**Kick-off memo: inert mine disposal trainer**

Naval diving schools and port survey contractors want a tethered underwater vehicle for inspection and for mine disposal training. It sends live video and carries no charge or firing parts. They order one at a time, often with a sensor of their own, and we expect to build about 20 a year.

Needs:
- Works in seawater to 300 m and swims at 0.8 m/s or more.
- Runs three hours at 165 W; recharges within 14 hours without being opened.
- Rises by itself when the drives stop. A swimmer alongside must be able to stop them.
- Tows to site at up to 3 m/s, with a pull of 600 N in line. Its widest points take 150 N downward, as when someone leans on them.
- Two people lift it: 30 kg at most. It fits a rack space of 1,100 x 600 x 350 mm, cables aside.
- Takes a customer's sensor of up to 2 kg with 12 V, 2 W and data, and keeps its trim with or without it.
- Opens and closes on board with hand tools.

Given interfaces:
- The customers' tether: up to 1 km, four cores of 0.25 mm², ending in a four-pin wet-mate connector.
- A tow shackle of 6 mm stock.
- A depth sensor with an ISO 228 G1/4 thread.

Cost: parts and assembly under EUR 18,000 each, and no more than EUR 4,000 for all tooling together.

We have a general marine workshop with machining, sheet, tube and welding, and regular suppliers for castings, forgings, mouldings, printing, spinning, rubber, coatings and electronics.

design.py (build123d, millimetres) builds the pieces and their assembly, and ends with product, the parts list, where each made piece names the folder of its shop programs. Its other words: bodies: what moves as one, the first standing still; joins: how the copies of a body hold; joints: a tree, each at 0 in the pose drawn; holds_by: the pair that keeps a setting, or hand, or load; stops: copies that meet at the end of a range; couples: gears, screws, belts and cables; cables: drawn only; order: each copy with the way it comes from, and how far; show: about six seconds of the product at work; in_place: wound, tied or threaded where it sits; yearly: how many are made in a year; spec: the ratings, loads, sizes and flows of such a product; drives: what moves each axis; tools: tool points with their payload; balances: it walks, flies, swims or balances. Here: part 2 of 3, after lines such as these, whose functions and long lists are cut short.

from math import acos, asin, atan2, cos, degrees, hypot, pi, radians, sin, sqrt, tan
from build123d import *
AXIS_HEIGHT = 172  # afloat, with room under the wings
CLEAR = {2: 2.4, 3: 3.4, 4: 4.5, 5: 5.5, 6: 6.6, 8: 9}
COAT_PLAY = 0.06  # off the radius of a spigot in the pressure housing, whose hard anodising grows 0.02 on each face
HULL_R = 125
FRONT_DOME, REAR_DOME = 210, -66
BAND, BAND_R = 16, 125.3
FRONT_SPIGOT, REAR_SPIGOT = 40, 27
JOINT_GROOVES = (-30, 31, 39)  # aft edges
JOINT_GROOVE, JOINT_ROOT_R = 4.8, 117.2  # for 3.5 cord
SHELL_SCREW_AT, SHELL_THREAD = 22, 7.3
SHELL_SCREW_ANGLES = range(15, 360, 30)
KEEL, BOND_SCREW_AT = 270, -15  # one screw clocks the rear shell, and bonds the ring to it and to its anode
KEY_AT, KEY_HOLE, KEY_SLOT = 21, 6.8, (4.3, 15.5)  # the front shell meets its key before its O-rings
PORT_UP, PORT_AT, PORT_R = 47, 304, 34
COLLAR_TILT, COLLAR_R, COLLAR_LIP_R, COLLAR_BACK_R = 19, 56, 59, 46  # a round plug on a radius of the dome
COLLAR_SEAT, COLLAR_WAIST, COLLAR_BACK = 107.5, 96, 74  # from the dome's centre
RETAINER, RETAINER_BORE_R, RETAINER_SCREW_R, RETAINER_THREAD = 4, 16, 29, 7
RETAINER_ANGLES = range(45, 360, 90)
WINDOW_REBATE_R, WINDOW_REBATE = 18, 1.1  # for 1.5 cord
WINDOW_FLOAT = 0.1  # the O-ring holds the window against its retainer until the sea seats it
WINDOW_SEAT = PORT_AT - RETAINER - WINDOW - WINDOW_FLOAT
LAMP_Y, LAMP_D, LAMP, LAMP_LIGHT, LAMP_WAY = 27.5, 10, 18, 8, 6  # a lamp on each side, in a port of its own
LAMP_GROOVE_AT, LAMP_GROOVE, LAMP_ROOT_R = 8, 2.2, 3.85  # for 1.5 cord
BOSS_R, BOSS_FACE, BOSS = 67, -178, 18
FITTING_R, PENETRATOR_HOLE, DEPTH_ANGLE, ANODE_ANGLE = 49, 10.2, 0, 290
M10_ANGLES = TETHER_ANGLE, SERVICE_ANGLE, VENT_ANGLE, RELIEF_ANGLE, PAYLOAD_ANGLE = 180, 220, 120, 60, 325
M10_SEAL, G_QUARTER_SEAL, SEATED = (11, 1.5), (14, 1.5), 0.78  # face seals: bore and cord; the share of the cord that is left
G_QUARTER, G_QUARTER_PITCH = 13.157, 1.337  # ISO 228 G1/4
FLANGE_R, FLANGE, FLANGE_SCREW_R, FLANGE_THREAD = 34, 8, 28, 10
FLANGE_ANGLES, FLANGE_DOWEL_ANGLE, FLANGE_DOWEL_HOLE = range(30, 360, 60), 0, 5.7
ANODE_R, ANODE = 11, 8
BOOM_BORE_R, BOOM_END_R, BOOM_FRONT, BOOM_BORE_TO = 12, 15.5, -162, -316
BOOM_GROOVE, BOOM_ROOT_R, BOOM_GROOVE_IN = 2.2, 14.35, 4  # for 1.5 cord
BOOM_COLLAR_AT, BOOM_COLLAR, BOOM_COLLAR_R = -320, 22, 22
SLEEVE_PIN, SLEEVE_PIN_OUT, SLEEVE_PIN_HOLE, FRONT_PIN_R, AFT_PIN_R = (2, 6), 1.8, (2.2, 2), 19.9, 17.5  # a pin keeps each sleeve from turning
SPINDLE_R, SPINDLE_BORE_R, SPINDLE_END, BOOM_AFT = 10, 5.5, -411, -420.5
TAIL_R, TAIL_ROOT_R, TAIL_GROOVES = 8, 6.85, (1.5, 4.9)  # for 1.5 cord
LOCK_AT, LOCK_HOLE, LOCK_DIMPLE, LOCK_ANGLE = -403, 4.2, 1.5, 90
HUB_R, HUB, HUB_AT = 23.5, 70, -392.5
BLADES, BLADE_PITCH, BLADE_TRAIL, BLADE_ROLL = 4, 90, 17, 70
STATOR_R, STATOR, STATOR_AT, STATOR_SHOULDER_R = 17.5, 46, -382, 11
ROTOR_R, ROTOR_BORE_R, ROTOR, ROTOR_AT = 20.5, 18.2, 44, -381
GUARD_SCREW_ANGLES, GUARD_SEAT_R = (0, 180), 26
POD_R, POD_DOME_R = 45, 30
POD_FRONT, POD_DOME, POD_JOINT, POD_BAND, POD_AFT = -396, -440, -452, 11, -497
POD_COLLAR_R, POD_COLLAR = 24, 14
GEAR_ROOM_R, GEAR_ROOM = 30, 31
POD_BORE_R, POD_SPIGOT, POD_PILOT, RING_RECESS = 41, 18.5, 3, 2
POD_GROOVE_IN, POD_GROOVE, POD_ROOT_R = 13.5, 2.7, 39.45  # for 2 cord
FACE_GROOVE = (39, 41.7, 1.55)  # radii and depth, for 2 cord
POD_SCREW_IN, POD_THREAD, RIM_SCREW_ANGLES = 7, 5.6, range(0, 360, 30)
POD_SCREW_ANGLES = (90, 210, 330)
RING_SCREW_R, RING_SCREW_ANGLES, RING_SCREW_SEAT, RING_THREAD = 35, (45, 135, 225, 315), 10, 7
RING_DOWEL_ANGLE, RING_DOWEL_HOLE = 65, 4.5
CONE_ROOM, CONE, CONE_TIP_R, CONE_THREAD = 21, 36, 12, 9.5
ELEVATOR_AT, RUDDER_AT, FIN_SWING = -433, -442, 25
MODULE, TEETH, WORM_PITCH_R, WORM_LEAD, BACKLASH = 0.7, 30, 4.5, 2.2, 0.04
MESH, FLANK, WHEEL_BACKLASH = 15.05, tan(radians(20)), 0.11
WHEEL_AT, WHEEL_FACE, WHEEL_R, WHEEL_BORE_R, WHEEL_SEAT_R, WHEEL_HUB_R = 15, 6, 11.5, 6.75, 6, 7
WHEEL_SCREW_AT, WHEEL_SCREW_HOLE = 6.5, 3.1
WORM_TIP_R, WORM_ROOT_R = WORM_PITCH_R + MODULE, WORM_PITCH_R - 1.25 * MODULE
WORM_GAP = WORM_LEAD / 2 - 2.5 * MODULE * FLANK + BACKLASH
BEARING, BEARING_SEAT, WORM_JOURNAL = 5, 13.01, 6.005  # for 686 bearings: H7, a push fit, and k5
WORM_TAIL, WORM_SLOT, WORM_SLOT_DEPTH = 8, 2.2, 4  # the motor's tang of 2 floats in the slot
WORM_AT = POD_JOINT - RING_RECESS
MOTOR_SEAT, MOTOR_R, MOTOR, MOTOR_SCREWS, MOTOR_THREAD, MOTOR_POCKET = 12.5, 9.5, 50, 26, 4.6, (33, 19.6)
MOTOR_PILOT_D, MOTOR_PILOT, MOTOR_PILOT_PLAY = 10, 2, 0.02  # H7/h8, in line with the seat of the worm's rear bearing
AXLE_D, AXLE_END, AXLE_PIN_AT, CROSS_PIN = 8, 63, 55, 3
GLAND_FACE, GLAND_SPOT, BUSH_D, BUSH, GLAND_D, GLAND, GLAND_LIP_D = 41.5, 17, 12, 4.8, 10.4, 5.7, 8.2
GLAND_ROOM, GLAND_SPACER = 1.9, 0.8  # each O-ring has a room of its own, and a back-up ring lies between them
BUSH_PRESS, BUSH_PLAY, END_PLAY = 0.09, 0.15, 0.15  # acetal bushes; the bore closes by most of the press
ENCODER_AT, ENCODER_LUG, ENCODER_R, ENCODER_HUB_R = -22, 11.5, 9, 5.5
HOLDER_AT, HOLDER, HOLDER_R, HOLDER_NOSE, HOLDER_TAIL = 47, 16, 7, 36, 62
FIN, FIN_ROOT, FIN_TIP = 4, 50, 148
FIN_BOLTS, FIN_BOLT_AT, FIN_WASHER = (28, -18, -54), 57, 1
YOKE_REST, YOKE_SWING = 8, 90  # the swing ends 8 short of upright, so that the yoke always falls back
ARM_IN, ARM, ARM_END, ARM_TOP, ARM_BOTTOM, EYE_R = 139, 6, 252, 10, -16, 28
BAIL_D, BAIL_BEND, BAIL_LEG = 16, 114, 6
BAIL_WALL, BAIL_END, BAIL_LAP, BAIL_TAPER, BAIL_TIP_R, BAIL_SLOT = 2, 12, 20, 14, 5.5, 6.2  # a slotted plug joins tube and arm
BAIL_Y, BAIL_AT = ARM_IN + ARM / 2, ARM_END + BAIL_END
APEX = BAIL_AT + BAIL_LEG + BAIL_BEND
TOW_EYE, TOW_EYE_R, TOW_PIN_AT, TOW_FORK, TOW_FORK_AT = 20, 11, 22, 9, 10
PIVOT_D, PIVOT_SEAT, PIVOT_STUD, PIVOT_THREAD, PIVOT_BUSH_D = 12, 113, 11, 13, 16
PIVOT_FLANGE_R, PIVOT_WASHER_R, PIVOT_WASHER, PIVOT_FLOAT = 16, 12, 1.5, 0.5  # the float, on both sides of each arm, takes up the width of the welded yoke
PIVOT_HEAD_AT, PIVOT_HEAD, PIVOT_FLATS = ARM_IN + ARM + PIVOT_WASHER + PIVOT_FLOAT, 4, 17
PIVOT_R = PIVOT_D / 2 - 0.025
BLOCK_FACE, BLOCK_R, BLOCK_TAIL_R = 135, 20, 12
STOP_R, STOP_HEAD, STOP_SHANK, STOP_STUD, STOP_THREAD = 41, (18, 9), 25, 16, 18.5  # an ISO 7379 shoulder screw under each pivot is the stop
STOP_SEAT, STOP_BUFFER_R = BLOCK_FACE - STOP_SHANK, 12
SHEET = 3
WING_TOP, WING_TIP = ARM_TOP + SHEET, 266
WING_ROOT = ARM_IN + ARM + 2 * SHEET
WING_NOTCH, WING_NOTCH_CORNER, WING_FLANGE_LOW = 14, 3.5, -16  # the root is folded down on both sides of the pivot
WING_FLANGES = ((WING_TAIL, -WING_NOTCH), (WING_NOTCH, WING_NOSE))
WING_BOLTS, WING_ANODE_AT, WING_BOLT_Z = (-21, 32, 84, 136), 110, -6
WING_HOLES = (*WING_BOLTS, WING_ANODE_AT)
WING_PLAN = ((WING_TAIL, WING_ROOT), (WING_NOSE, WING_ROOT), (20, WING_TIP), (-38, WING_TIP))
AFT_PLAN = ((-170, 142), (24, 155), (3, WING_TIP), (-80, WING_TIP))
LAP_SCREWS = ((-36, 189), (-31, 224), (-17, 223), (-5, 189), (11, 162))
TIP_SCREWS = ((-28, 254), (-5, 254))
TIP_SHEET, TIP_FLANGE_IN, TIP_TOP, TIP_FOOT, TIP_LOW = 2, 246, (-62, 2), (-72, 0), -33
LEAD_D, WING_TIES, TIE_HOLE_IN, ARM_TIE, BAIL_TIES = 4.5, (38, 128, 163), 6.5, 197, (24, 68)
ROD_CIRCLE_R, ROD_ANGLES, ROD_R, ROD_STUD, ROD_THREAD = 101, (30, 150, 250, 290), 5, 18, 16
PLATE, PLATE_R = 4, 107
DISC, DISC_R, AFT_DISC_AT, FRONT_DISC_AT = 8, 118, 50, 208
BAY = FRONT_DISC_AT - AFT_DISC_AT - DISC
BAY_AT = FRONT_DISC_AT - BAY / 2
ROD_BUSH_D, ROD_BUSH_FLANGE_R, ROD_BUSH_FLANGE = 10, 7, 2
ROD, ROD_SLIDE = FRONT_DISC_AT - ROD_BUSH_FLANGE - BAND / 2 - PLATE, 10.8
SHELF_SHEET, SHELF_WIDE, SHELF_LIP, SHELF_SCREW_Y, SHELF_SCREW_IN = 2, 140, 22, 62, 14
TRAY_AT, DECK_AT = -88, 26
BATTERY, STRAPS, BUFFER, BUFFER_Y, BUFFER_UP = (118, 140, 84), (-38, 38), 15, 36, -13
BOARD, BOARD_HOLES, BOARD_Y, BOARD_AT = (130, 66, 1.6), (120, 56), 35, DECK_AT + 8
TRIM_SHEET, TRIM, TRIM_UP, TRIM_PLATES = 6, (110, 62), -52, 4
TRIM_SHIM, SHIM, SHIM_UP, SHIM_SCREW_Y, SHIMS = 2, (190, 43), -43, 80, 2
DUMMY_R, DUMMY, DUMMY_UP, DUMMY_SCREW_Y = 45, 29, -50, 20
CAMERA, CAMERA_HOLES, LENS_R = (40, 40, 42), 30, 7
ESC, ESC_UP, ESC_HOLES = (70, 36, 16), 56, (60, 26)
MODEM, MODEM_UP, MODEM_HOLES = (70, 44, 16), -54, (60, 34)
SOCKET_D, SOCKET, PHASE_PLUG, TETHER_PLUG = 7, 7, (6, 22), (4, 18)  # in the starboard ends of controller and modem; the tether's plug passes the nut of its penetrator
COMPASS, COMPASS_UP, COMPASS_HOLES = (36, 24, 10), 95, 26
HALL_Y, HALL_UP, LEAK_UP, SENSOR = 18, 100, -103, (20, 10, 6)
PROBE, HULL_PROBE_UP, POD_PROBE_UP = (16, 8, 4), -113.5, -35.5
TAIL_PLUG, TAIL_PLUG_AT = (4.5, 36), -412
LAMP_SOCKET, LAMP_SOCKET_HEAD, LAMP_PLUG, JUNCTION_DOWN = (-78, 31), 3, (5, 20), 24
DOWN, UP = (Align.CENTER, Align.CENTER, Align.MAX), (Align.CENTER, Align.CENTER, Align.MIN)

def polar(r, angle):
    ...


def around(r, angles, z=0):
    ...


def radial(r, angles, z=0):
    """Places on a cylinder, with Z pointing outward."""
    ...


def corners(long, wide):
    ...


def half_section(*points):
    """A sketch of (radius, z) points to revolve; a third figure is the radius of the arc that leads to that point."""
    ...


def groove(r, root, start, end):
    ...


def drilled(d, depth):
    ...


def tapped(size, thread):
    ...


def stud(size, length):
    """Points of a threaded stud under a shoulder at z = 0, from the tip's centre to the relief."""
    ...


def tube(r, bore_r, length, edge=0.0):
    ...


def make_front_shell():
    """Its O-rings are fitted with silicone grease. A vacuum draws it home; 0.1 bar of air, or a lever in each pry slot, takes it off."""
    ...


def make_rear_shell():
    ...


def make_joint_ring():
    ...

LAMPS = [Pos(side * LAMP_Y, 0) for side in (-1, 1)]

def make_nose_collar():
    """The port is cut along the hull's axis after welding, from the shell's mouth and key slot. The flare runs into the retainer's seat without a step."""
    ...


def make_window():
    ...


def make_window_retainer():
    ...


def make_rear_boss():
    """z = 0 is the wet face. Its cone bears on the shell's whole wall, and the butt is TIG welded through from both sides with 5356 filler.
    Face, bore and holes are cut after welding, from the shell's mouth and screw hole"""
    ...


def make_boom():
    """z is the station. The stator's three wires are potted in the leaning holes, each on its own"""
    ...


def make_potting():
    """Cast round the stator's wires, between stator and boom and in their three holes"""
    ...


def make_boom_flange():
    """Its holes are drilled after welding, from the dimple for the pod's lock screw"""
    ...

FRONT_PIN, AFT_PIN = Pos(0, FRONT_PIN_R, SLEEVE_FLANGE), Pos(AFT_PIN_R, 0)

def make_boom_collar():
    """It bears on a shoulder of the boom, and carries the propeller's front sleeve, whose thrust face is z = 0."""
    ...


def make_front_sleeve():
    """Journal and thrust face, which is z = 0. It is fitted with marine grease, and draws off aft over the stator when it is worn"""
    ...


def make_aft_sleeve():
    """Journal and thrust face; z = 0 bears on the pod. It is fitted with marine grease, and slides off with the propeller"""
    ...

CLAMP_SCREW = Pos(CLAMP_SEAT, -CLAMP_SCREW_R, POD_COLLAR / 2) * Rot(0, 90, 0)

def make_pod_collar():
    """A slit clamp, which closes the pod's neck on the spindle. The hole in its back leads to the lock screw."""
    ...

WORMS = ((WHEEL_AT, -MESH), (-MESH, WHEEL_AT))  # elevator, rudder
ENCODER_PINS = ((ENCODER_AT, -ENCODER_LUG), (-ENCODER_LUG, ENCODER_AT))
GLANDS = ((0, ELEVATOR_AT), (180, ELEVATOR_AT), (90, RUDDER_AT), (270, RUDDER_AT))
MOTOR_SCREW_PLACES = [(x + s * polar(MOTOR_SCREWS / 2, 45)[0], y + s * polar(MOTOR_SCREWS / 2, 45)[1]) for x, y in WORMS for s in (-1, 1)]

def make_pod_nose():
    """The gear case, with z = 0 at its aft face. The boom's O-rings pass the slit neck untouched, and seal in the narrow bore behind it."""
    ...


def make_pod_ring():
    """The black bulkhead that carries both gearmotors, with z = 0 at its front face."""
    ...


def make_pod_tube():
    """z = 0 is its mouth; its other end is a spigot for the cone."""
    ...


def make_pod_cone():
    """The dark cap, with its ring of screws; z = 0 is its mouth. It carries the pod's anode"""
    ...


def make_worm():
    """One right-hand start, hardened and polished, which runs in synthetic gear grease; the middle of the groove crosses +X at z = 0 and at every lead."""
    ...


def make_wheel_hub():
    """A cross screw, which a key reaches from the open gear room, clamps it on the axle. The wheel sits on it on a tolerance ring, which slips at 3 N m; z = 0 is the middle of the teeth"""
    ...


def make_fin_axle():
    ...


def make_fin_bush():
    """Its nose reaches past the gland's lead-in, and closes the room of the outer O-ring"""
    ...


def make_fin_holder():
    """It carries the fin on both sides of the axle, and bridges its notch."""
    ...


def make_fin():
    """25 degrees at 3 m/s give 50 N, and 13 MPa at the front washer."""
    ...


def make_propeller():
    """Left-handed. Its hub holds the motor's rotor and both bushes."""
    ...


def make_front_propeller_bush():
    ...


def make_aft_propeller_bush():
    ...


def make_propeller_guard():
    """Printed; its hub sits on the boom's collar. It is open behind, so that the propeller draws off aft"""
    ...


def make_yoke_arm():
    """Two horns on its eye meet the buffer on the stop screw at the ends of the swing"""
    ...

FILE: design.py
def make_tow_bail():
    bend = BAIL_AT + BAIL_LEG
    with BuildPart() as part:
        with BuildLine() as path:
            Line((BAIL_AT, -BAIL_Y), (bend, -BAIL_Y))
            RadiusArc((bend, -BAIL_Y), (APEX, BAIL_BEND - BAIL_Y), -BAIL_BEND)
            Line((APEX, BAIL_BEND - BAIL_Y), (APEX, BAIL_Y - BAIL_BEND))
            RadiusArc((APEX, BAIL_Y - BAIL_BEND), (bend, BAIL_Y), -BAIL_BEND)
            Line((bend, BAIL_Y), (BAIL_AT, BAIL_Y))
        with BuildSketch(Plane.YZ.offset(BAIL_AT)):
            with Locations((-BAIL_Y, 0)):
                Circle(BAIL_D / 2)
                Circle(BAIL_D / 2 - BAIL_WALL, mode=Mode.SUBTRACT)
        sweep(path=path.line)
    return part.part


def bail_end_section():
    r, spigot, end = BAIL_D / 2, BAIL_D / 2 - BAIL_WALL - 0.15, BAIL_END + BAIL_LEG
    return half_section((0, -BAIL_LAP), (BAIL_TIP_R, -BAIL_LAP), (r, BAIL_TAPER - BAIL_LAP), (r, BAIL_END), (spigot, BAIL_END), (spigot, end - 0.5), (spigot - 0.5, end), (0, end))


def make_bail_end():
    """Shuts the tube, to which it is welded all round, and takes the arm in its slot between four fillets of 2.5; z = 0 is the arm's end"""
    with BuildPart() as part:
        revolve(bail_end_section(), Axis.Z)
        Box(BAIL_SLOT, BAIL_D, BAIL_LAP, align=DOWN, mode=Mode.SUBTRACT)
    return part.part


def tow_eye_outline():
    """About the bail's centre."""
    with BuildSketch() as sketch:
        with Locations((2, 0)):
            Rectangle(TOW_PIN_AT - 2, 2 * TOW_EYE_R, align=(Align.MIN, Align.CENTER))
        with Locations((TOW_PIN_AT, 0)):
            Circle(TOW_EYE_R)
        Circle(BAIL_D / 2 + 0.02, mode=Mode.SUBTRACT)
    return sketch.sketch


def make_tow_eye():
    with BuildPart() as part:
        extrude(tow_eye_outline(), TOW_EYE / 2, both=True)
        with Locations((TOW_PIN_AT, 0)):
            Cylinder(4.1, TOW_EYE, mode=Mode.SUBTRACT)
        with Locations((TOW_FORK_AT, 0)):
            Box(TOW_PIN_AT + TOW_EYE_R, 30, TOW_FORK, align=(Align.MIN, Align.CENTER, Align.CENTER), mode=Mode.SUBTRACT)
    return part.part


PIVOT_JOURNAL = PIVOT_HEAD_AT - PIVOT_SEAT


def make_pivot_pin():
    """Shoulder pin; its plain shank takes the bending in the ring, and its stud only keeps it there"""
    r = PIVOT_R
    with BuildPart() as part:
        revolve(half_section(*stud(8, PIVOT_STUD), (r - 0.3, 0), (r, 0.3), (r, PIVOT_JOURNAL), (0, PIVOT_JOURNAL)), Axis.Z)
        hexagon(PIVOT_FLATS, PIVOT_HEAD, PIVOT_JOURNAL)
    return part.part


def make_pivot_bush():
    """It runs free and wet on the pin; its flange takes side loads to the block"""
    r, bore, rim, flange = (PIVOT_BUSH_D + BUSH_PRESS) / 2, (PIVOT_D + BUSH_PLAY) / 2, PIVOT_FLANGE_R, ARM_IN - BLOCK_FACE - PIVOT_FLOAT
    with BuildPart() as part:
        revolve(half_section((bore, -flange), (rim - 0.5, -flange), (rim, 0.5 - flange), (rim, 0), (r, 0), (r, ARM - 0.7), (r - 0.5, ARM - 0.2), (bore, ARM - 0.2)), Axis.Z)
    return part.part


def block_outline():
    lean = degrees(asin((BLOCK_R - BLOCK_TAIL_R) / STOP_R))
    (ax, ay), (bx, by) = polar(BLOCK_R, -lean), polar(BLOCK_TAIL_R, -lean)
    with BuildSketch() as sketch:
        with BuildLine():
            ThreePointArc((ax, ay), (0, BLOCK_R), (-ax, ay))
            Line((-ax, ay), (-bx, by - STOP_R))
            ThreePointArc((-bx, by - STOP_R), (0, -BLOCK_TAIL_R - STOP_R), (bx, by - STOP_R))
            Line((bx, by - STOP_R), (ax, ay))
        make_face()
    return sketch.sketch


def make_pivot_block():
    """A saddle on the band, which backs pivot and stop up to the arm; z = 0 is its face, Y is up"""
    with BuildPart() as part:
        extrude(block_outline(), -(BLOCK_FACE - STOP_SEAT))
        with Locations((0, 0, -BLOCK_FACE)):
            Cylinder(BAND_R, 3 * BLOCK_R, rotation=(0, 90, 0), mode=Mode.SUBTRACT)
        with Locations((0, 0), (0, -STOP_R)):
            drilled(PIVOT_D + 0.1, BLOCK_FACE - STOP_SEAT)
    return part.part


def angle_section(outer_y, top, inner_y, low, sheet):
    """A sheet bent down through a right angle at outer_y, with an inner radius of one thickness."""
    way = 1 if inner_y > outer_y else -1
    y, z = outer_y + way * sheet, top - sheet
    with BuildSketch(Plane.YZ) as sketch:
        with BuildLine():
            Polyline((y + way * sheet, top), (inner_y, top), (inner_y, z), (y + way * sheet, z))
            RadiusArc((y + way * sheet, z), (y, z - sheet), -way * sheet)
            Polyline((y, z - sheet), (y, low), (outer_y, low), (outer_y, z - sheet))
            RadiusArc((outer_y, z - sheet), (y + way * sheet, top), 2 * way * sheet)
        make_face()
    return sketch.sketch


EDGE_ANGLE = degrees(atan2(WING_PLAN[2][1] - WING_PLAN[1][1], WING_PLAN[2][0] - WING_PLAN[1][0]))


def on_edge(along, out=0.0):
    """A point of the port wing, along its leading edge from the root and square to it."""
    (x, y), (dx, dy) = WING_PLAN[1], polar(1, EDGE_ANGLE)
    return x + along * dx + out * dy, y + along * dy - out * dx


def make_port_wing():
    """The short flange behind the pivot takes the load of the aft plate into the arm's eye."""
    with BuildPart() as part:
        with BuildSketch(Plane.XY.offset(ARM_TOP)) as sketch:
            Polygon(*WING_PLAN, align=None)
            fillet(sketch.vertices().sort_by_distance((*WING_PLAN[2], 0))[0], 25)
            with Locations((0, WING_ROOT - WING_NOTCH_CORNER)):
                RectangleRounded(2 * WING_NOTCH, 4 * WING_NOTCH_CORNER, WING_NOTCH_CORNER, mode=Mode.SUBTRACT)
        extrude(amount=SHEET)
        for start, end in WING_FLANGES:
            extrude(Pos(start) * angle_section(ARM_IN + ARM, WING_TOP, WING_ROOT + 0.01, WING_FLANGE_LOW, SHEET), end - start, dir=(1, 0, 0))
        with Locations([(*at, WING_TOP) for at in LAP_SCREWS + TIP_SCREWS]):
            drilled(CLEAR[4], SHEET)
        with Locations([(*on_edge(s, -TIE_HOLE_IN), WING_TOP) for s in WING_TIES]):
            drilled(4, SHEET)
        with Locations([Pos(x, ARM_IN + ARM + SHEET, WING_BOLT_Z) * Rot(-90, 0, 0) for x in WING_HOLES]):
            drilled(CLEAR[5], SHEET)
    return part.part


def make_starboard_wing():
    with BuildPart() as part:
        add(mirror(make_port_wing(), Plane.XZ, mode=Mode.PRIVATE))
    return part.part


def make_aft_plate():
    with BuildPart() as part:
        with BuildSketch() as sketch:
            Polygon(*AFT_PLAN, align=None)
            fillet(sketch.vertices(), 1.5)
            with Locations(LAP_SCREWS + TIP_SCREWS):
                Circle(CLEAR[4] / 2, mode=Mode.SUBTRACT)
        extrude(amount=SHEET)
    return part.part


TIP_AT = ARM_TOP - SHEET


def make_port_tip_plate():
    below = TIP_AT - 2 * TIP_SHEET
    with BuildPart() as part:
        extrude(Pos(TIP_TOP[0]) * angle_section(WING_TIP, TIP_AT, TIP_FLANGE_IN, below - 1, TIP_SHEET), TIP_TOP[1] - TIP_TOP[0], dir=(1, 0, 0))
        with BuildSketch(Plane.XZ.offset(-WING_TIP)):
            Polygon((TIP_FOOT[0], TIP_LOW), (TIP_FOOT[1], TIP_LOW), (TIP_TOP[1], below - 1), (TIP_TOP[0], below - 1), align=None)
        extrude(amount=TIP_SHEET)
        with Locations([(*at, TIP_AT) for at in TIP_SCREWS]):
            drilled(CLEAR[4], TIP_SHEET)
    return part.part


def make_starboard_tip_plate():
    with BuildPart() as part:
        add(mirror(make_port_tip_plate(), Plane.XZ, mode=Mode.PRIVATE))
    return part.part


# ---------------------------------------------------------------- chassis

ROD_PLACES = [polar(ROD_CIRCLE_R, a) for a in ROD_ANGLES]
SHELF_SCREWS = [(y, z) for z in (TRAY_AT + SHELF_SCREW_IN, DECK_AT - SHELF_SCREW_IN) for y in (-SHELF_SCREW_Y, SHELF_SCREW_Y)]
ESC_SCREWS = [(y, z + ESC_UP) for y, z in corners(*ESC_HOLES)]
MODEM_SCREWS = [(y, z + MODEM_UP) for y, z in corners(*MODEM_HOLES)]
CAMERA_SCREWS = [(y, z + PORT_UP) for y, z in corners(CAMERA_HOLES, CAMERA_HOLES)]
COMPASS_SCREWS = [(side * COMPASS_HOLES / 2, COMPASS_UP) for side in (-1, 1)]
DUMMY_SCREWS = [(side * DUMMY_SCREW_Y, DUMMY_UP) for side in (-1, 1)]
SHIM_SCREWS = [(side * SHIM_SCREW_Y, SHIM_UP) for side in (-1, 1)]
BUFFER_SCREWS = [(side * BUFFER_Y, BUFFER_UP) for side in (-1, 1)]
SENSOR_PLACES = [(-HALL_Y, HALL_UP), (HALL_Y, HALL_UP), (0, LEAK_UP)]
SENSOR_SCREWS = [(y + side * 6, z) for y, z in SENSOR_PLACES for side in (-1, 1)]
STANDOFFS = [(x, y + side * BOARD_Y) for side in (1, -1) for x, y in corners(*BOARD_HOLES)]


def holes(d, places):
    with Locations(places):
        Circle(d / 2, mode=Mode.SUBTRACT)


def make_chassis_rod():
    """The discs and all between them slide off the four rods as one."""
    with BuildPart() as part:
        revolve(half_section(*stud(6, ROD_STUD), (ROD_R, 0), (ROD_R, ROD - 0.5), (ROD_R - 0.5, ROD), (0, ROD)), Axis.Z)
        with Locations((0, 0, ROD)):
            tapped(6, ROD_THREAD)
        with Locations(radial(ROD_R, [90], 10)):
            drilled(3, 2 * ROD_R)
    return part.part


def make_rod_bush():
    """Pressed into the front disc, so that the rod's screw clamps only metal; z = 0 is the disc's aft face."""
    r, bore, rim = (ROD_BUSH_D + BUSH_PRESS) / 2, CLEAR[6] / 2, ROD_BUSH_FLANGE_R
    with BuildPart() as part:
        revolve(half_section((bore, -ROD_BUSH_FLANGE), (rim, -ROD_BUSH_FLANGE), (rim, 0), (r, 0), (r, DISC - 0.3), (r - 0.3, DISC), (bore, DISC)), Axis.Z)
    return part.part


def make_driver_plate():
    """Leads the heat of the thruster controller into the joint ring. Controller and modem are screwed and plugged from the front, with the plate in place."""
    with BuildPart() as part:
        with BuildSketch():
            Circle(PLATE_R)
            SlotOverall(150, 50, mode=Mode.SUBTRACT)
            holes(CLEAR[6], ROD_PLACES)
            holes(3, ESC_SCREWS + MODEM_SCREWS)
            holes(34, corners(120, 100))
        extrude(amount=PLATE)
    return part.part


def make_aft_disc():
    with BuildPart() as part:
        with BuildSketch():
            Circle(DISC_R)
            with Locations((0, 62)):
                RectangleRounded(144, 56, 20, mode=Mode.SUBTRACT)
            holes(36, [(-62, -22), (62, -22)])
            holes(ROD_SLIDE, ROD_PLACES)
            holes(CLEAR[6], SHIM_SCREWS)
            holes(CLEAR[4], SHELF_SCREWS + BUFFER_SCREWS)
            holes(CLEAR[3], SENSOR_SCREWS)
        extrude(amount=DISC)
    return part.part


def make_front_disc():
    with BuildPart() as part:
        with BuildSketch():
            Circle(DISC_R)
            holes(ROD_BUSH_D, ROD_PLACES)
            holes(8, [LAMP_SOCKET])
            holes(CLEAR[6], DUMMY_SCREWS)
            holes(CLEAR[4], SHELF_SCREWS + BUFFER_SCREWS)
            holes(CLEAR[3], CAMERA_SCREWS + COMPASS_SCREWS)
            holes(44, [(-50, 62), (50, 62)])
            holes(36, [(-86, 0), (86, 0)])
        extrude(amount=DISC)
    return part.part


def make_shelf(openings):
    """A channel between the discs, with its lips toward +Z."""
    with BuildPart() as part:
        with BuildSketch(Plane.XZ) as sketch:
            Rectangle(BAY, SHELF_LIP, align=(Align.CENTER, Align.MIN))
            fillet(sketch.vertices().group_by(Axis.Y)[0], 2 * SHELF_SHEET)
            with Locations((0, SHELF_SHEET + SHELF_LIP)):
                RectangleRounded(BAY - 2 * SHELF_SHEET, 2 * SHELF_LIP, SHELF_SHEET, mode=Mode.SUBTRACT)
        extrude(amount=SHELF_WIDE / 2, both=True)
        with Locations([Pos(0, y, SHELF_SCREW_IN) * Rot(0, 90, 0) for y in (-SHELF_SCREW_Y, SHELF_SCREW_Y)]):
            Cylinder(CLEAR[4] / 2, BAY, mode=Mode.SUBTRACT)
        for d, places in openings:
            with Locations([(*at, SHELF_SHEET) for at in places]):
                drilled(d, SHELF_SHEET)
    return part.part


TRAY_OPENINGS = [(40, [(0, -35), (0, 35)])]
DECK_OPENINGS = [(4.2, STANDOFFS), (40, corners(60, 2 * BOARD_Y))]


def make_battery_tray():
    return make_shelf(TRAY_OPENINGS)


def make_deck():
    return make_shelf(DECK_OPENINGS)


def make_trim_plate():
    with BuildPart() as part:
        with BuildSketch():
            with Locations((0, TRIM_UP)):
                RectangleRounded(*TRIM, 4)
            holes(CLEAR[6], DUMMY_SCREWS)
        extrude(amount=TRIM_SHEET)
    return part.part


def make_trim_shim():
    """Sets the buoyancy in steps of 0.1 kg. With its two screws slackened it slides out sideways, and the chassis stays in place."""
    with BuildPart() as part:
        with BuildSketch() as sketch:
            SlotOverall(*SHIM)
            SlotCenterPoint((SHIM_SCREW_Y / 2, 0), (-SHIM_SCREW_Y, 0), CLEAR[6], mode=Mode.SUBTRACT)
            fillet(sketch.vertices().group_by(Axis.X)[-1], 2)
        extrude(amount=TRIM_SHIM)
    return part.part


def make_shim_plate():
    """Takes the shims' screws, which point away from the battery."""
    with BuildPart() as part:
        with BuildSketch():
            SlotOverall(*SHIM)
            holes(6, [(y, 0) for y, _ in SHIM_SCREWS])
        extrude(amount=TRIM_SHEET)
    return part.part


def make_payload_dummy():
    """Inert stand-in for a sensor payload, which has a socket on the control board and a spare port in the rear boss."""
    with BuildPart() as part:
        add(tube(DUMMY_R, 0, DUMMY, 2))
        with Locations([(y, 0, DUMMY) for y, _ in DUMMY_SCREWS]):
            drilled(CLEAR[6], DUMMY)
    return part.part


def make_board():
    with BuildPart() as part:
        with BuildSketch():
            RectangleRounded(*BOARD[:2], 3)
            holes(3.2, corners(*BOARD_HOLES))
        extrude(amount=BOARD[2])
    return part.part


def make_power_board():
    return make_board()


def make_control_board():
    return make_board()


# ---------------------------------------------------------------- bought pieces

def hexagon(flats, height, z=0, mode=Mode.ADD):
    with BuildSketch(Plane.XY.offset(z), mode=Mode.PRIVATE) as sketch:
        RegularPolygon(flats / 2, 6, major_radius=False)
    extrude(sketch.sketch, height, mode=mode)


def cap_screw(size, length):
    head, key = {2: (3.8, 1.5), 3: (5.5, 2.5), 4: (7, 3), 5: (8.5, 4), 6: (10, 5), 8: (13, 6)}[size]
    with BuildPart() as part:
        revolve(half_section((0, -length), (size / 2, -length), (size / 2, 0), (head / 2, 0), (head / 2, 0.9 * size), (0.45 * head, size), (0, size)), Axis.Z)
        hexagon(key, 0.55 * size, 0.45 * size, Mode.SUBTRACT)
    return part.part


def button_screw(size, length):
    head, key = {3: (5.7, 2), 4: (7.6, 2.5), 5: (9.5, 3)}[size]
    with BuildPart() as part:
        revolve(half_section((0, -length), (size / 2, -length), (size / 2, 0), (head / 2, 0), (head / 2, 0.08 * size), (0.39 * size, 0.55 * size, -size), (0, 0.55 * size)), Axis.Z)
        hexagon(key, 0.33 * size, 0.22 * size, Mode.SUBTRACT)
    return part.part


def flat_screw(size, length):
    with BuildPart() as part:
        revolve(half_section((0, -length), (size / 2, -length), (size / 2, -0.62 * size), (1.12 * size, 0), (0, 0)), Axis.Z)
        hexagon({3: 2, 4: 2.5}[size], 0.4 * size, -0.4 * size, Mode.SUBTRACT)
    return part.part


def hex_screw(length):
    """M6."""
    with BuildPart() as part:
        Cylinder(3, length, align=DOWN)
        hexagon(10, 4)
    return part.part


def make_stop_screw():
    with BuildPart() as part:
        Cylinder(5, STOP_SHANK + STOP_STUD, align=DOWN)
        Cylinder(PIVOT_R, STOP_SHANK, align=DOWN)
        Cylinder(STOP_HEAD[0] / 2, STOP_HEAD[1], align=UP)
        hexagon(6, 5, STOP_HEAD[1] - 5, Mode.SUBTRACT)
    return part.part


def set_screw(size, length):
    with BuildPart() as part:
        Cylinder(size / 2, length, align=DOWN)
        hexagon(size / 2, 0.5 * size, -0.5 * size, Mode.SUBTRACT)
    return part.part


def nut(size, flats, high, collar=0.0):
    with BuildPart() as part:
        hexagon(flats, high)
        if collar:
            Cylinder(0.46 * flats, collar, align=UP)
        Cylinder(size / 2, 30, mode=Mode.SUBTRACT)
    return part.part


def o_ring(bore, cord):
    """Drawn unsqueezed"""
    with BuildPart() as part:
        Torus((bore + cord) / 2, cord / 2)
    return part.part


def fitting(thread, length, flats, head, nose_d, nose, seal, bore=0.0):
    """A hull fitting: thread under z = 0, hexagon and nose above, and a groove for its face seal (bore, cord)."""
    with BuildPart() as part:
        Cylinder(thread / 2, length, align=DOWN)
        hexagon(flats, head)
        Cylinder(nose_d / 2, head + nose, align=UP)
        chamfer(part.edges().group_by(Axis.Z)[-1], 0.1 * nose_d)
        add(tube(seal[0] / 2 + 1.3 * seal[1], seal[0] / 2, SEATED * seal[1]), mode=Mode.SUBTRACT)
        if bore:
            Cylinder(bore / 2, 100, mode=Mode.SUBTRACT)
    return part.part


def module(size, screws, thread=5):
    """A cased unit that stands on z = 0, with M3 holes from below."""
    with BuildPart() as part:
        Box(*size, align=UP)
        fillet(part.edges().filter_by(Axis.Z), 2)
        with Locations([Pos(*at) * Rot(180, 0, 0) for at in screws]):
            drilled(3, thread)
    return part.part


def end_socket(size):
    return Pos(-size[0] / 2, 0, size[2] / 2) * Rot(0, -90, 0)


def plugged_module(size, screws, ribs=0):
    """A cased unit that stands on z = 0, with holes for M3 screws from above and a socket in one end."""
    with BuildPart() as part:
        Box(*size, align=UP)
        fillet(part.edges().filter_by(Axis.Z), 2)
        if ribs:
            with Locations((0, 0, size[2])), GridLocations(size[0] / (ribs + 2), 0, ribs, 1):
                Box(2.5, size[1], 4, align=DOWN, mode=Mode.SUBTRACT)
        with Locations([(*at, size[2]) for at in screws]):
            drilled(CLEAR[3], size[2])
        with Locations(end_socket(size)):
            drilled(SOCKET_D, SOCKET)
    return part.part


def lead_plug(r, length):
    """z = 0 is the mouth of its socket; key and latch are left off"""
    with BuildPart() as part:
        add(tube(r, 0, length, 0.4))
        Cylinder(SOCKET_D / 2, SOCKET - 0.5, align=DOWN)
    return part.part


def make_lamp_socket():
    with BuildPart() as part:
        Cylinder(4, DISC, align=DOWN)
        hexagon(11, LAMP_SOCKET_HEAD)
        with Locations((0, 0, LAMP_SOCKET_HEAD)):
            drilled(SOCKET_D, SOCKET)
    return part.part


def make_camera():
    with BuildPart() as part:
        add(module(CAMERA, corners(CAMERA_HOLES, CAMERA_HOLES), 6))
        Cylinder(LENS_R, WINDOW_SEAT - 3 - FRONT_DISC_AT - DISC, align=UP)
    return part.part


def make_lamp():
    """z = 0 is its back."""
    r = LAMP_D / 2 - 0.05
    with BuildPart() as part:
        revolve(half_section((0, 0), (r - 0.4, 0), (r, 0.4), *groove(r, LAMP_ROOT_R, LAMP_GROOVE_AT, LAMP_GROOVE_AT + LAMP_GROOVE), (r, LAMP), (0, LAMP)), Axis.Z)
    return part.part


def make_battery():
    with BuildPart() as part:
        Box(*BATTERY, align=UP)
        fillet(part.edges().filter_by(Axis.Z), 9)
    return part.part


def band(wide, high, thick, long):
    """A strap or tie drawn tight round a rectangle."""
    with BuildPart() as part:
        with BuildSketch():
            RectangleRounded(wide + 2 * thick, high + 2 * thick, thick)
            Rectangle(wide, high, mode=Mode.SUBTRACT)
        extrude(amount=long / 2, both=True)
    return part.part


def make_bail_tie():
    """Round the bail at its origin and both leads on +X."""
    reach, lead = BAIL_D / 2 + LEAD_D / 2 - 0.4, LEAD_D + 0.2
    lean = degrees(acos((BAIL_D / 2 - lead) / reach))
    with BuildPart() as part:
        with BuildSketch():
            for more, mode in ((0.9, Mode.ADD), (0, Mode.SUBTRACT)):
                (ax, ay), (bx, by) = polar(BAIL_D / 2 + more, lean), polar(lead + more, lean)
                with BuildLine(mode=Mode.PRIVATE) as loop:
                    ThreePointArc((ax, ay), (-BAIL_D / 2 - more, 0), (ax, -ay))
                    Line((ax, -ay), (reach + bx, -by))
                    ThreePointArc((reach + bx, -by), (reach + lead + more, 0), (reach + bx, by))
                    Line((reach + bx, by), (ax, ay))
                make_face(loop.edges(), mode=mode)
        extrude(amount=1.5, both=True)
    return part.part


def make_gearmotor():
    with BuildPart() as part:
        Cylinder(MOTOR_R, MOTOR, align=DOWN)
        with BuildSketch():
            SlotOverall(MOTOR_SCREWS + 5, 7)
            holes(CLEAR[2], [(-MOTOR_SCREWS / 2, 0), (MOTOR_SCREWS / 2, 0)])
        extrude(amount=-2)
        Cylinder((MOTOR_PILOT_D - MOTOR_PILOT_PLAY) / 2, MOTOR_PILOT, align=UP)
        chamfer(part.edges().sort_by(Axis.Z)[-1], 0.2)
        with Locations((0, 0, MOTOR_PILOT)):
            drilled(3.1, MOTOR_PILOT + 6)
    return part.part


def make_gearmotor_shaft():
    gap = MOTOR_SEAT - RING_RECESS - WORM_TAIL
    with BuildPart() as part:
        with Locations((0, 0, -5.9)):
            Cylinder(1.5, 5.9 + gap + WORM_SLOT_DEPTH - 0.4, align=UP)
        with Locations((0, 2, gap - 0.5), (0, -2, gap - 0.5)):
            Box(4, 2, 6, align=UP, mode=Mode.SUBTRACT)
    return part.part


def wheel_gap(z):
    """The room between two teeth at z, as the worm on +X generates it."""
    roll, reach = WORM_LEAD * TEETH / 2 / pi, lambda r: sqrt(r**2 - z**2)

    def flank(h, side):
        r = hypot(h, z)
        along = side * (WORM_LEAD - WORM_GAP + WHEEL_BACKLASH) / 2 - side * (r - WORM_ROOT_R) * FLANK + WORM_LEAD * atan2(z, h) / 2 / pi
        touch = (h - MESH + roll) / (side * FLANK * h / r + WORM_LEAD * z / 2 / pi / r**2)
        return hypot(MESH - h, touch), degrees(atan2(touch, MESH - h) - (touch - along) / roll)

    deep, shallow, root = reach(WORM_TIP_R), MESH - WHEEL_R - 0.1, MESH - reach(WORM_TIP_R + MODULE / 4)
    with BuildSketch(Plane.XY.offset(z)) as sketch:
        with BuildLine():
            sides = [[flank(h, side) for h in (deep, (deep + shallow) / 2, shallow)] for side in (-1, 1)]
            for points in sides:
                ThreePointArc(*[polar(*p) for p in points])
            Polyline(polar(*sides[0][0]), polar(root, sides[0][0][1]), polar(root, sides[1][0][1]), polar(*sides[1][0]))
            Line(*[polar(*points[2]) for points in sides])
        make_face()
    return sketch.sketch


def make_worm_wheel():
    """Throated, so that it meets the worm along lines; a tooth stands on +X."""
    half, throat = WHEEL_FACE / 2, WORM_PITCH_R - MODULE
    edge = sqrt(throat**2 - (MESH - WHEEL_R) ** 2)
    with BuildPart() as gap:
        loft([wheel_gap(k * (half + 0.1) / 2) for k in range(-2, 3)])
    with BuildPart() as part:
        revolve(half_section((WHEEL_BORE_R, -half), (WHEEL_R, -half), (WHEEL_R, -edge), (WHEEL_R, edge, throat), (WHEEL_R, half), (WHEEL_BORE_R, half)), Axis.Z)
        with PolarLocations(0, TEETH, 180 / TEETH):
            add(gap.part, mode=Mode.SUBTRACT)
    return part.part


def make_buffer():
    with BuildPart() as part:
        Cylinder(BUFFER / 2, BUFFER, align=UP)
        Cylinder(2, 5, align=UP, mode=Mode.SUBTRACT)
    return part.part


def make_encoder():
    with BuildPart() as part:
        with BuildSketch():
            Circle(ENCODER_R)
            with Locations((ENCODER_LUG / 2, 0)):
                SlotCenterToCenter(ENCODER_LUG, 6)
            Circle(ENCODER_HUB_R + 0.5, mode=Mode.SUBTRACT)
        extrude(amount=3, both=True)
        with Locations(Pos(ENCODER_LUG, 0) * Rot(90, 0, 0)):
            Cylinder(1.55, 8, mode=Mode.SUBTRACT)
    return part.part


def make_probe():
    with BuildPart() as part:
        Box(*PROBE, align=UP)
    return part.part


def make_plug():
    with BuildPart() as part:
        revolve(half_section((0, 0), (5, 0), (8, 14), (8, 34), (10, 34), (10, 54), (0, 54)), Axis.Z)
    return part.part


# ---------------------------------------------------------------- places

def ahead(x, y=0, z=0):
    return Location(Plane((x, y, AXIS_HEIGHT + z), (0, 1, 0), (1, 0, 0)))


def astern(x, y=0, z=0):
    return Location(Plane((x, y, AXIS_HEIGHT + z), (0, -1, 0), (-1, 0, 0)))


def level(x, y, z):
    return Pos(x, y, AXIS_HEIGHT + z)


def outward(x, r, angles):
    return [ahead(x) * place for place in radial(r, angles)]


def at_boss(x, angle):
    return astern(x, *polar(FITTING_R, angle))


def toward(place):
    return [round(v, 4) for v in place.z_axis.direction]


def point(place, *at):
    return [round(v, 2) for v in (place * Pos(*at)).position]


FLIP = Rot(180, 0, 0)
YOKE = level(0, 0, 0) * Rot(0, YOKE_REST, 0)
SIDES = [Rot(90, 0, 0), Rot(-90, 0, 0)]  # Z to starboard, Z to port
# Z along the axle, X toward the worm: elevator, rudder
DRIVES = [Location(Plane((ELEVATOR_AT, 0, AXIS_HEIGHT), (0, 0, -1), (0, 1, 0))), Location(Plane((RUDDER_AT, 0, AXIS_HEIGHT), (0, -1, 0), (0, 0, 1)))]
# Z along the span, X forward: port, starboard, top, bottom
FINS = [Location(Plane((at, 0, AXIS_HEIGHT), (1, 0, 0), (0, *polar(1, angle)))) for angle, at in GLANDS]
WORM_TURNS = [Rot(0, 0, facing - 360 * (at - WORM_AT) / WORM_LEAD) for facing, at in ((90, ELEVATOR_AT), (0, RUDDER_AT))]
COLLAR = ahead(FRONT_DOME) * Rot(-COLLAR_TILT, 0, 0)
PROPELLER = ahead(HUB_AT) * Rot(0, 0, BLADE_ROLL)
SADDLES = [level(0, 0, 0) * Rot(0, 0, turn) * SIDES[0] * Pos(0, 0, BLOCK_FACE) for turn in (0, 180)]
LAMP_PLACES = [ahead(PORT_AT - RETAINER - LAMP, 0, PORT_UP) * place for place in LAMPS]
MOTOR_AT = POD_JOINT - MOTOR_SEAT
NOSE_DISC = FRONT_DISC_AT + DISC
DECK = level(BAY_AT, 0, DECK_AT)
POWER_BOARD, CONTROL_BOARD = level(BAY_AT, BOARD_Y, BOARD_AT), level(BAY_AT, -BOARD_Y, BOARD_AT)
TAPES = [level(*place) * Rot(0, 0, heading) * Rot(0, 90, 0) for place, heading in (((420, 46, -86), 66), ((324, 56, -96), 222))]  # Z along the loop of slack
PLUGS = [Pos(130, y, 10) * Rot(0, -90, 0) for y in (84, 110)]

SHELL_SCREW_PLACES = outward(SHELL_SCREW_AT, HULL_R, SHELL_SCREW_ANGLES)
BOND_SCREW_PLACE = outward(BOND_SCREW_AT, HULL_R, [KEEL])[0]
GUARD_SCREW_PLACES = outward(BOOM_COLLAR_AT + BOOM_COLLAR / 2, GUARD_SEAT_R, GUARD_SCREW_ANGLES)
POD_SCREW_PLACES = outward(POD_JOINT - POD_BAND - POD_SCREW_IN, POD_R, POD_SCREW_ANGLES) + outward(POD_AFT - POD_SCREW_IN, POD_R, RIM_SCREW_ANGLES)
FIN_PIN_PLACES = [fin * Pos(0, HOLDER_R, AXLE_PIN_AT) * Rot(90, 0, 0) for fin in FINS]
FIN_BOLT_PLACES = [fin * Pos(x, FIN / 2, FIN_BOLT_AT) * Rot(-90, 0, 0) for fin in FINS for x in FIN_BOLTS]
WING_BOLT_PLACES = [YOKE * Pos(x, 0, WING_BOLT_Z) * side * Pos(0, 0, ARM_IN + ARM + SHEET) for side in SIDES for x in WING_BOLTS]
# Anodes: rear boss, pod cone, starboard and port wing
ANODE_PLACES = [at_boss(BOSS_FACE, ANODE_ANGLE), astern(POD_AFT - CONE)] + [YOKE * Pos(WING_ANODE_AT, 0, WING_BOLT_Z) * side * Pos(0, 0, ARM_IN + ARM + SHEET) for side in SIDES]
LAP_PLACES = [YOKE * Pos(x, side * y, WING_TOP) for side in (-1, 1) for x, y in LAP_SCREWS]
TIP_PLACES = [YOKE * Pos(x, side * y, WING_TOP) for side in (-1, 1) for x, y in TIP_SCREWS]
SHELF_PLACES = [astern(AFT_DISC_AT, *at) for at in SHELF_SCREWS] + [ahead(NOSE_DISC, *at) for at in SHELF_SCREWS]
BUFFER_PLACES = [ahead(AFT_DISC_AT + DISC, *at) for at in BUFFER_SCREWS] + [astern(FRONT_DISC_AT, *at) for at in BUFFER_SCREWS]

M10_PLACES = [at_boss(BOSS_FACE, angle) for angle in M10_ANGLES]
PIVOT_PLACES = [level(0, 0, 0) * side * Pos(0, 0, PIVOT_SEAT) for side in SIDES]
STOP_PLACES = [place * Pos(0, -STOP_R) for place in SADDLES]
WHEEL_SCREW_PLACES = [astern(x - WHEEL_HUB_R, y, z) for x, y, z in ((ELEVATOR_AT, WHEEL_AT + WHEEL_SCREW_AT, 0), (RUDDER_AT, 0, WHEEL_AT + WHEEL_SCREW_AT))]
GLAND_FLOORS = [place * Pos(0, 0, GLAND_FACE - BUSH - GLAND) for place in FINS]
ESC_PLACE, MODEM_PLACE = (ahead(BAND / 2 + PLATE, 0, up) for up in (ESC_UP, MODEM_UP))
PHASE_PLUG_PLACE, TETHER_PLUG_PLACE = ESC_PLACE * end_socket(ESC), MODEM_PLACE * end_socket(MODEM)
LAMP_PLUG_PLACE, JUNCTION = ahead(NOSE_DISC + LAMP_SOCKET_HEAD, *LAMP_SOCKET), COLLAR * Pos(0, -JUNCTION_DOWN, COLLAR_BACK) * FLIP
PROBE_PLACES = [astern(-BAND / 2 - REAR_SPIGOT, 0, HULL_PROBE_UP), astern(POD_JOINT - POD_BAND - POD_SPIGOT, 0, POD_PROBE_UP)]
DUMMY_AT, SHIMS_AT = NOSE_DISC + TRIM_PLATES * TRIM_SHEET, AFT_DISC_AT + DISC
BAIL_CENTRE = YOKE * Pos(BAIL_AT + BAIL_LEG, BAIL_BEND - BAIL_Y)
LEADS_UNDER = 48  # degrees under the bail's outer side


def on_bail(angle):
    """On the starboard bend: X toward the leads, Z along the tube."""
    return BAIL_CENTRE * Rot(0, 0, angle - 90) * Pos(BAIL_BEND, 0) * Rot(90, 0, 0) * Rot(0, 0, -LEADS_UNDER)


def on_wing(along):
    """On the starboard leading edge: X outward, Y square to the wing."""
    x, y = on_edge(along)
    return YOKE * Pos(x, -y) * Rot(0, 0, 90 - EDGE_ANGLE) * Rot(90, 0, 0)


if __name__ == "__main__":
    joint_seal, tail_seal, pod_seal, axle_seal = o_ring(2 * JOINT_ROOT_R, 3.5), o_ring(13.5, 1.5), o_ring(78, 2), o_ring(AXLE_D, 1.5)
    penetrator, thin_nut, anode, dowel = fitting(10, 26, 16, 6, 13, 12, M10_SEAL, LEAD_D), nut(10, 16, 5), tube(ANODE_R, 2.75, ANODE, 1), tube(2, 0, 10, 0.3)
    m4_nut, m4_washer, m6_washer, wide_washer = nut(4, 7, 3.2, 5), tube(6, 2.15, FIN_WASHER), tube(6, 3.2, 1.6), tube(9, 3.2, 1.6)
    m3x8_flat, m3x10_flat, m4x10_flat = flat_screw(3, 8), flat_screw(3, 10), flat_screw(4, 10)
    m2x6, m3x8, m3x12, m3x16, m3x20 = (cap_screw(*size) for size in ((2, 6), (3, 8), (3, 12), (3, 16), (3, 20)))
    m5x16, m6x25, trim_screw, dummy_screw, m6_nut = cap_screw(5, 16), cap_screw(6, 25), hex_screw(30), hex_screw(80), nut(6, 10, 5.2, 7)
    m4x10, m4x12, m4x16, m5x8 = button_screw(4, 10), button_screw(4, 12), button_screw(4, 16), button_screw(5, 8)
    outer_ring, inner_ring, tolerance_ring = tube(6.5, 4.3, BEARING), tube(4.1, 3, BEARING), tube(WHEEL_BORE_R + 0.02, WHEEL_SEAT_R - 0.02, WHEEL_FACE)
    cross_pin, encoder_pin, standoff = tube(CROSS_PIN / 2, 0.9, 14, 0.2), tube(1.5, 0.9, 28, 0.2), tube(2.1, 1.5, 10)
    worm, wheel, wheel_hub, axle, bush, holder, fin = make_worm(), make_worm_wheel(), make_wheel_hub(), make_fin_axle(), make_fin_bush(), make_fin_holder(), make_fin()
    gearmotor, gearmotor_shaft, encoder, encoder_hub = make_gearmotor(), make_gearmotor_shaft(), make_encoder(), tube(ENCODER_HUB_R, AXLE_D / 2, 6)
    arm, pivot_pin, pivot_bush, pivot_block, aft_plate = make_yoke_arm(), make_pivot_pin(), make_pivot_bush(), make_pivot_block(), make_aft_plate()
    stop_screw, stop_buffer, pivot_washer = make_stop_screw(), tube(STOP_BUFFER_R, STOP_HEAD[0] / 2, STOP_HEAD[1]), tube(PIVOT_WASHER_R, PIVOT_D / 2 + 0.1, PIVOT_WASHER)
    lamp, lamp_seal, probe, bail_end, rod_bush = make_lamp(), o_ring(7.5, 1.5), make_probe(), make_bail_end(), make_rod_bush()
    sleeve_pin, back_up_ring = tube(SLEEVE_PIN[0] / 2, 0.6, SLEEVE_PIN[1], 0.15), tube(GLAND_D / 2 - 0.02, AXLE_D / 2 + 0.02, GLAND_SPACER)
    rod, trim_plate, trim_shim, buffer, sensor = make_chassis_rod(), make_trim_plate(), make_trim_shim(), make_buffer(), module(SENSOR, [(-6, 0), (6, 0)])
    strap, wing_tie, bail_tie, plug = band(BATTERY[1], BATTERY[2] + SHELF_SHEET, 1, 20), band(8.6, SHEET + 2 * LEAD_D + 0.4, 0.9, 2.5), make_bail_tie(), make_plug()
    tape, m10_seal = band(2 * LEAD_D + 0.2, 2 * LEAD_D + 0.2, 0.6, 15), o_ring(*M10_SEAL)
    assembly = Compound(children=[
        ahead(0) * make_joint_ring(),  # Joint ring-1
        ahead(BAND / 2) * make_front_shell(),  # Front shell-1
        astern(-BAND / 2) * make_rear_shell(),  # Rear shell-1
        *[ahead(x + JOINT_GROOVE / 2) * joint_seal for x in JOINT_GROOVES],  # Joint O-ring
        *[place * m4x10_flat for place in SHELL_SCREW_PLACES],  # Shell screw
        BOND_SCREW_PLACE * m4x10_flat,  # Bond screw-1
        outward(KEY_AT, HULL_R - 10, [KEEL])[0] * dowel,  # Shell key-1
        COLLAR * make_nose_collar(),  # Nose collar-1
        *[place * lamp for place in LAMP_PLACES],  # Lamp
        *[place * Pos(0, 0, LAMP_GROOVE_AT + LAMP_GROOVE / 2) * lamp_seal for place in LAMP_PLACES],  # Lamp O-ring
        JUNCTION * probe,  # Lamp junction-1
        ahead(WINDOW_SEAT + (WINDOW_REBATE + WINDOW_FLOAT) / 2, 0, PORT_UP) * o_ring(2 * WINDOW_REBATE_R, 1.5),  # Window O-ring-1
        ahead(WINDOW_SEAT + WINDOW_FLOAT, 0, PORT_UP) * make_window(),  # Window-1
        ahead(PORT_AT - RETAINER, 0, PORT_UP) * make_window_retainer(),  # Window retainer-1
        *[ahead(PORT_AT, 0, PORT_UP) * place * m3x10_flat for place in around(RETAINER_SCREW_R, RETAINER_ANGLES)],  # Retainer screw
        ahead(BOSS_FACE) * make_rear_boss(),  # Rear boss-1
        *[place * penetrator for place in M10_PLACES[:2]],  # Penetrator
        M10_PLACES[2] * fitting(10, 26, 16, 5, 12, 7, M10_SEAL),  # Vacuum port-1
        M10_PLACES[3] * fitting(10, 26, 16, 5, 15, 11, M10_SEAL),  # Relief valve-1
        M10_PLACES[4] * fitting(10, 26, 16, 5, 12, 2, M10_SEAL),  # Payload port plug-1
        *[place * Pos(0, 0, SEATED * M10_SEAL[1] / 2) * m10_seal for place in M10_PLACES],  # Fitting O-ring
        *[place * Pos(0, 0, -BOSS - 5) * thin_nut for place in M10_PLACES],  # Penetrator nut
        at_boss(BOSS_FACE, DEPTH_ANGLE) * fitting(G_QUARTER, 16, 19, 7, 14, 4, G_QUARTER_SEAL),  # Depth sensor-1
        at_boss(BOSS_FACE - SEATED * G_QUARTER_SEAL[1] / 2, DEPTH_ANGLE) * o_ring(*G_QUARTER_SEAL),  # Depth sensor O-ring-1
        *[place * anode for place in ANODE_PLACES],  # Anode
        *[place * Pos(0, 0, ANODE) * m5x16 for place in ANODE_PLACES],  # Anode screw
        ahead(0) * make_boom(),  # Boom-1
        ahead(BOSS_FACE - FLANGE) * make_boom_flange(),  # Boom flange-1
        *[astern(BOSS_FACE - FLANGE, *polar(FLANGE_SCREW_R, angle)) * m5x16 for angle in FLANGE_ANGLES],  # Flange screw
        ahead(BOSS_FACE - 5, *polar(FLANGE_SCREW_R, FLANGE_DOWEL_ANGLE)) * dowel,  # Flange dowel-1
        ahead(BOOM_FRONT - BOOM_GROOVE_IN - BOOM_GROOVE / 2) * o_ring(28.5, 1.5),  # Boom O-ring-1
        *[ahead(BOOM_AFT + z + BOOM_GROOVE / 2) * tail_seal for z in TAIL_GROOVES],  # Spindle O-ring
        ahead(BOOM_COLLAR_AT) * make_boom_collar(),  # Boom collar-1
        outward(BOOM_COLLAR_AT + BOOM_COLLAR / 2, BOOM_END_R - COAT_PLAY + 6, [KEEL])[0] * set_screw(4, 6),  # Collar screw-1
        ahead(BOOM_COLLAR_AT) * make_front_sleeve(),  # Front sleeve-1
        *[place * Pos(0, 0, -SLEEVE_PIN_OUT) * sleeve_pin for place in (ahead(BOOM_COLLAR_AT) * FRONT_PIN, ahead(POD_FRONT) * AFT_PIN * FLIP)],  # Sleeve pin
        ahead(STATOR_AT) * tube(STATOR_R, SPINDLE_R + 0.03, STATOR, 0.5),  # Thruster stator-1
        ahead(0) * make_potting(),  # Stator potting-1
        ahead(ROTOR_AT) * tube(ROTOR_R, ROTOR_BORE_R, ROTOR),  # Thruster rotor-1
        PROPELLER * make_propeller(),  # Propeller-1
        PROPELLER * Pos(0, 0, HUB) * make_front_propeller_bush(),  # Front propeller bush-1
        PROPELLER * FLIP * make_aft_propeller_bush(),  # Aft propeller bush-1
        ahead(POD_FRONT) * make_aft_sleeve(),  # Aft sleeve-1
        ahead(BOOM_COLLAR_AT) * make_propeller_guard(),  # Propeller guard-1
        *[place * m4x10 for place in GUARD_SCREW_PLACES],  # Guard screw
        ahead(TAIL_PLUG_AT) * tube(TAIL_PLUG[0], 0, TAIL_PLUG[1], 0.3),  # Tail plug-1
        ahead(POD_FRONT - POD_COLLAR) * make_pod_collar(),  # Pod collar-1
        ahead(POD_FRONT - POD_COLLAR) * CLAMP_SCREW * cap_screw(5, 20),  # Clamp screw-1
        outward(LOCK_AT, SPINDLE_R - LOCK_DIMPLE + 8, [LOCK_ANGLE])[0] * set_screw(4, 8),  # Pod lock screw-1
        ahead(POD_JOINT) * make_pod_nose(),  # Pod nose-1
        ahead(POD_JOINT) * make_pod_ring(),  # Pod ring-1
        ahead(POD_JOINT - FACE_GROOVE[2] / 2) * pod_seal,  # Pod face O-ring-1
        ahead(POD_JOINT - 4, *polar(RING_SCREW_R, RING_DOWEL_ANGLE)) * tube(1.5, 0, 8, 0.3),  # Ring dowel-1
        *[astern(POD_JOINT - RING_SCREW_SEAT, *polar(RING_SCREW_R, angle)) * m3x16 for angle in RING_SCREW_ANGLES],  # Ring screw
        ahead(POD_JOINT - POD_BAND) * make_pod_tube(),  # Pod tube-1
        ahead(POD_AFT) * make_pod_cone(),  # Pod cone-1
        *[ahead(x - POD_GROOVE_IN - POD_GROOVE / 2) * pod_seal for x in (POD_JOINT - POD_BAND, POD_AFT)],  # Pod O-ring
        *[place * m3x8_flat for place in POD_SCREW_PLACES],  # Pod screw
        *[ahead(WORM_AT, *at) * turn * worm for at, turn in zip(WORMS, WORM_TURNS)],  # Worm
        *[ahead(POD_JOINT + GEAR_ROOM, *at) * outer_ring for at in WORMS],  # Front worm bearing outer
        *[ahead(POD_JOINT + GEAR_ROOM, *at) * inner_ring for at in WORMS],  # Front worm bearing inner
        *[astern(WORM_AT, *at) * outer_ring for at in WORMS],  # Rear worm bearing outer
        *[astern(WORM_AT, *at) * inner_ring for at in WORMS],  # Rear worm bearing inner
        *[ahead(MOTOR_AT, *at) * Rot(0, 0, 45) * gearmotor for at in WORMS],  # Fin gearmotor
        *[ahead(MOTOR_AT, *at) * turn * gearmotor_shaft for at, turn in zip(WORMS, WORM_TURNS)],  # Fin gearmotor shaft
        *[astern(MOTOR_AT - 2, *at) * m2x6 for at in MOTOR_SCREW_PLACES],  # Motor screw
        *[drive * axle for drive in DRIVES],  # Fin axle
        *[drive * Pos(0, 0, WHEEL_AT) * wheel for drive in DRIVES],  # Worm wheel
        *[drive * Pos(0, 0, WHEEL_AT) * wheel_hub for drive in DRIVES],  # Wheel hub
        *[drive * Pos(0, 0, WHEEL_AT - WHEEL_FACE / 2) * tolerance_ring for drive in DRIVES],  # Tolerance ring
        *[place * m3x12 for place in WHEEL_SCREW_PLACES],  # Wheel screw
        *[drive * Pos(0, 0, ENCODER_AT) * encoder for drive in DRIVES],  # Fin encoder
        *[drive * Pos(0, 0, ENCODER_AT - 3) * encoder_hub for drive in DRIVES],  # Fin encoder hub
        *[astern(POD_JOINT + GEAR_ROOM + 4, *at) * encoder_pin for at in ENCODER_PINS],  # Encoder pin
        *[place * Pos(0, 0, GLAND_ROOM / 2 + k * (GLAND_ROOM + GLAND_SPACER)) * axle_seal for place in GLAND_FLOORS for k in (0, 1)],  # Axle O-ring
        *[place * Pos(0, 0, GLAND_ROOM) * back_up_ring for place in GLAND_FLOORS],  # Back-up ring
        *[place * Pos(0, 0, GLAND_FACE) * bush for place in FINS],  # Fin bush
        *[place * Pos(0, 0, HOLDER_AT) * holder for place in FINS],  # Fin holder
        *[place * cross_pin for place in FIN_PIN_PLACES],  # Holder pin
        *[place * Pos(0, FIN / 2) * Rot(90, 0, 0) * fin for place in FINS],  # Fin
        *[place * m4_washer for place in FIN_BOLT_PLACES],  # Fin washer
        *[place * Pos(0, 0, FIN_WASHER) * m4x16 for place in FIN_BOLT_PLACES],  # Fin bolt
        *[place * Pos(0, 0, -FIN / 2 - HOLDER_R) * FLIP * m4_nut for place in FIN_BOLT_PLACES],  # Fin nut
        *[YOKE * SIDES[0] * Pos(0, 0, z) * arm for z in (ARM_IN, -ARM_IN - ARM)],  # Yoke arm
        YOKE * make_tow_bail(),  # Tow bail-1
        *[YOKE * Pos(ARM_END, side * BAIL_Y) * Rot(0, 90, 90) * bail_end for side in (-1, 1)],  # Bail end
        YOKE * Pos(APEX, 0) * SIDES[0] * make_tow_eye(),  # Tow eye-1
        YOKE * Pos(APEX + TOW_PIN_AT, -TOW_EYE / 2) * SIDES[0] * cap_screw(8, 30),  # Tow pin-1
        YOKE * Pos(APEX + TOW_PIN_AT, TOW_EYE / 2) * SIDES[1] * nut(8, 13, 6.8, 9.2),  # Tow pin nut-1
        *[YOKE * side * Pos(0, 0, ARM_IN) * pivot_bush for side in SIDES],  # Pivot bush
        *[place * pivot_pin for place in PIVOT_PLACES],  # Pivot pin
        *[place * Pos(0, 0, ARM_IN + ARM - PIVOT_SEAT) * pivot_washer for place in PIVOT_PLACES],  # Pivot washer
        *[place * pivot_block for place in SADDLES],  # Pivot block
        *[place * stop_screw for place in STOP_PLACES],  # Stop screw
        *[place * stop_buffer for place in STOP_PLACES],  # Stop buffer
        YOKE * make_starboard_wing(),  # Starboard wing-1
        YOKE * make_port_wing(),  # Port wing-1
        YOKE * Pos(0, 0, ARM_TOP) * FLIP * aft_plate,  # Aft wing plate-1
        YOKE * Pos(0, 0, TIP_AT) * aft_plate,  # Aft wing plate-2
        YOKE * make_starboard_tip_plate(),  # Starboard tip plate-1
        YOKE * make_port_tip_plate(),  # Port tip plate-1
        *[place * m5x8 for place in WING_BOLT_PLACES],  # Wing bolt
        *[place * m4x12 for place in LAP_PLACES],  # Lap screw
        *[place * Pos(0, 0, -2 * SHEET) * FLIP * m4_nut for place in LAP_PLACES],  # Lap nut
        *[place * m4x16 for place in TIP_PLACES],  # Tip screw
        *[place * Pos(0, 0, -2 * SHEET - TIP_SHEET) * FLIP * m4_nut for place in TIP_PLACES],  # Tip nut
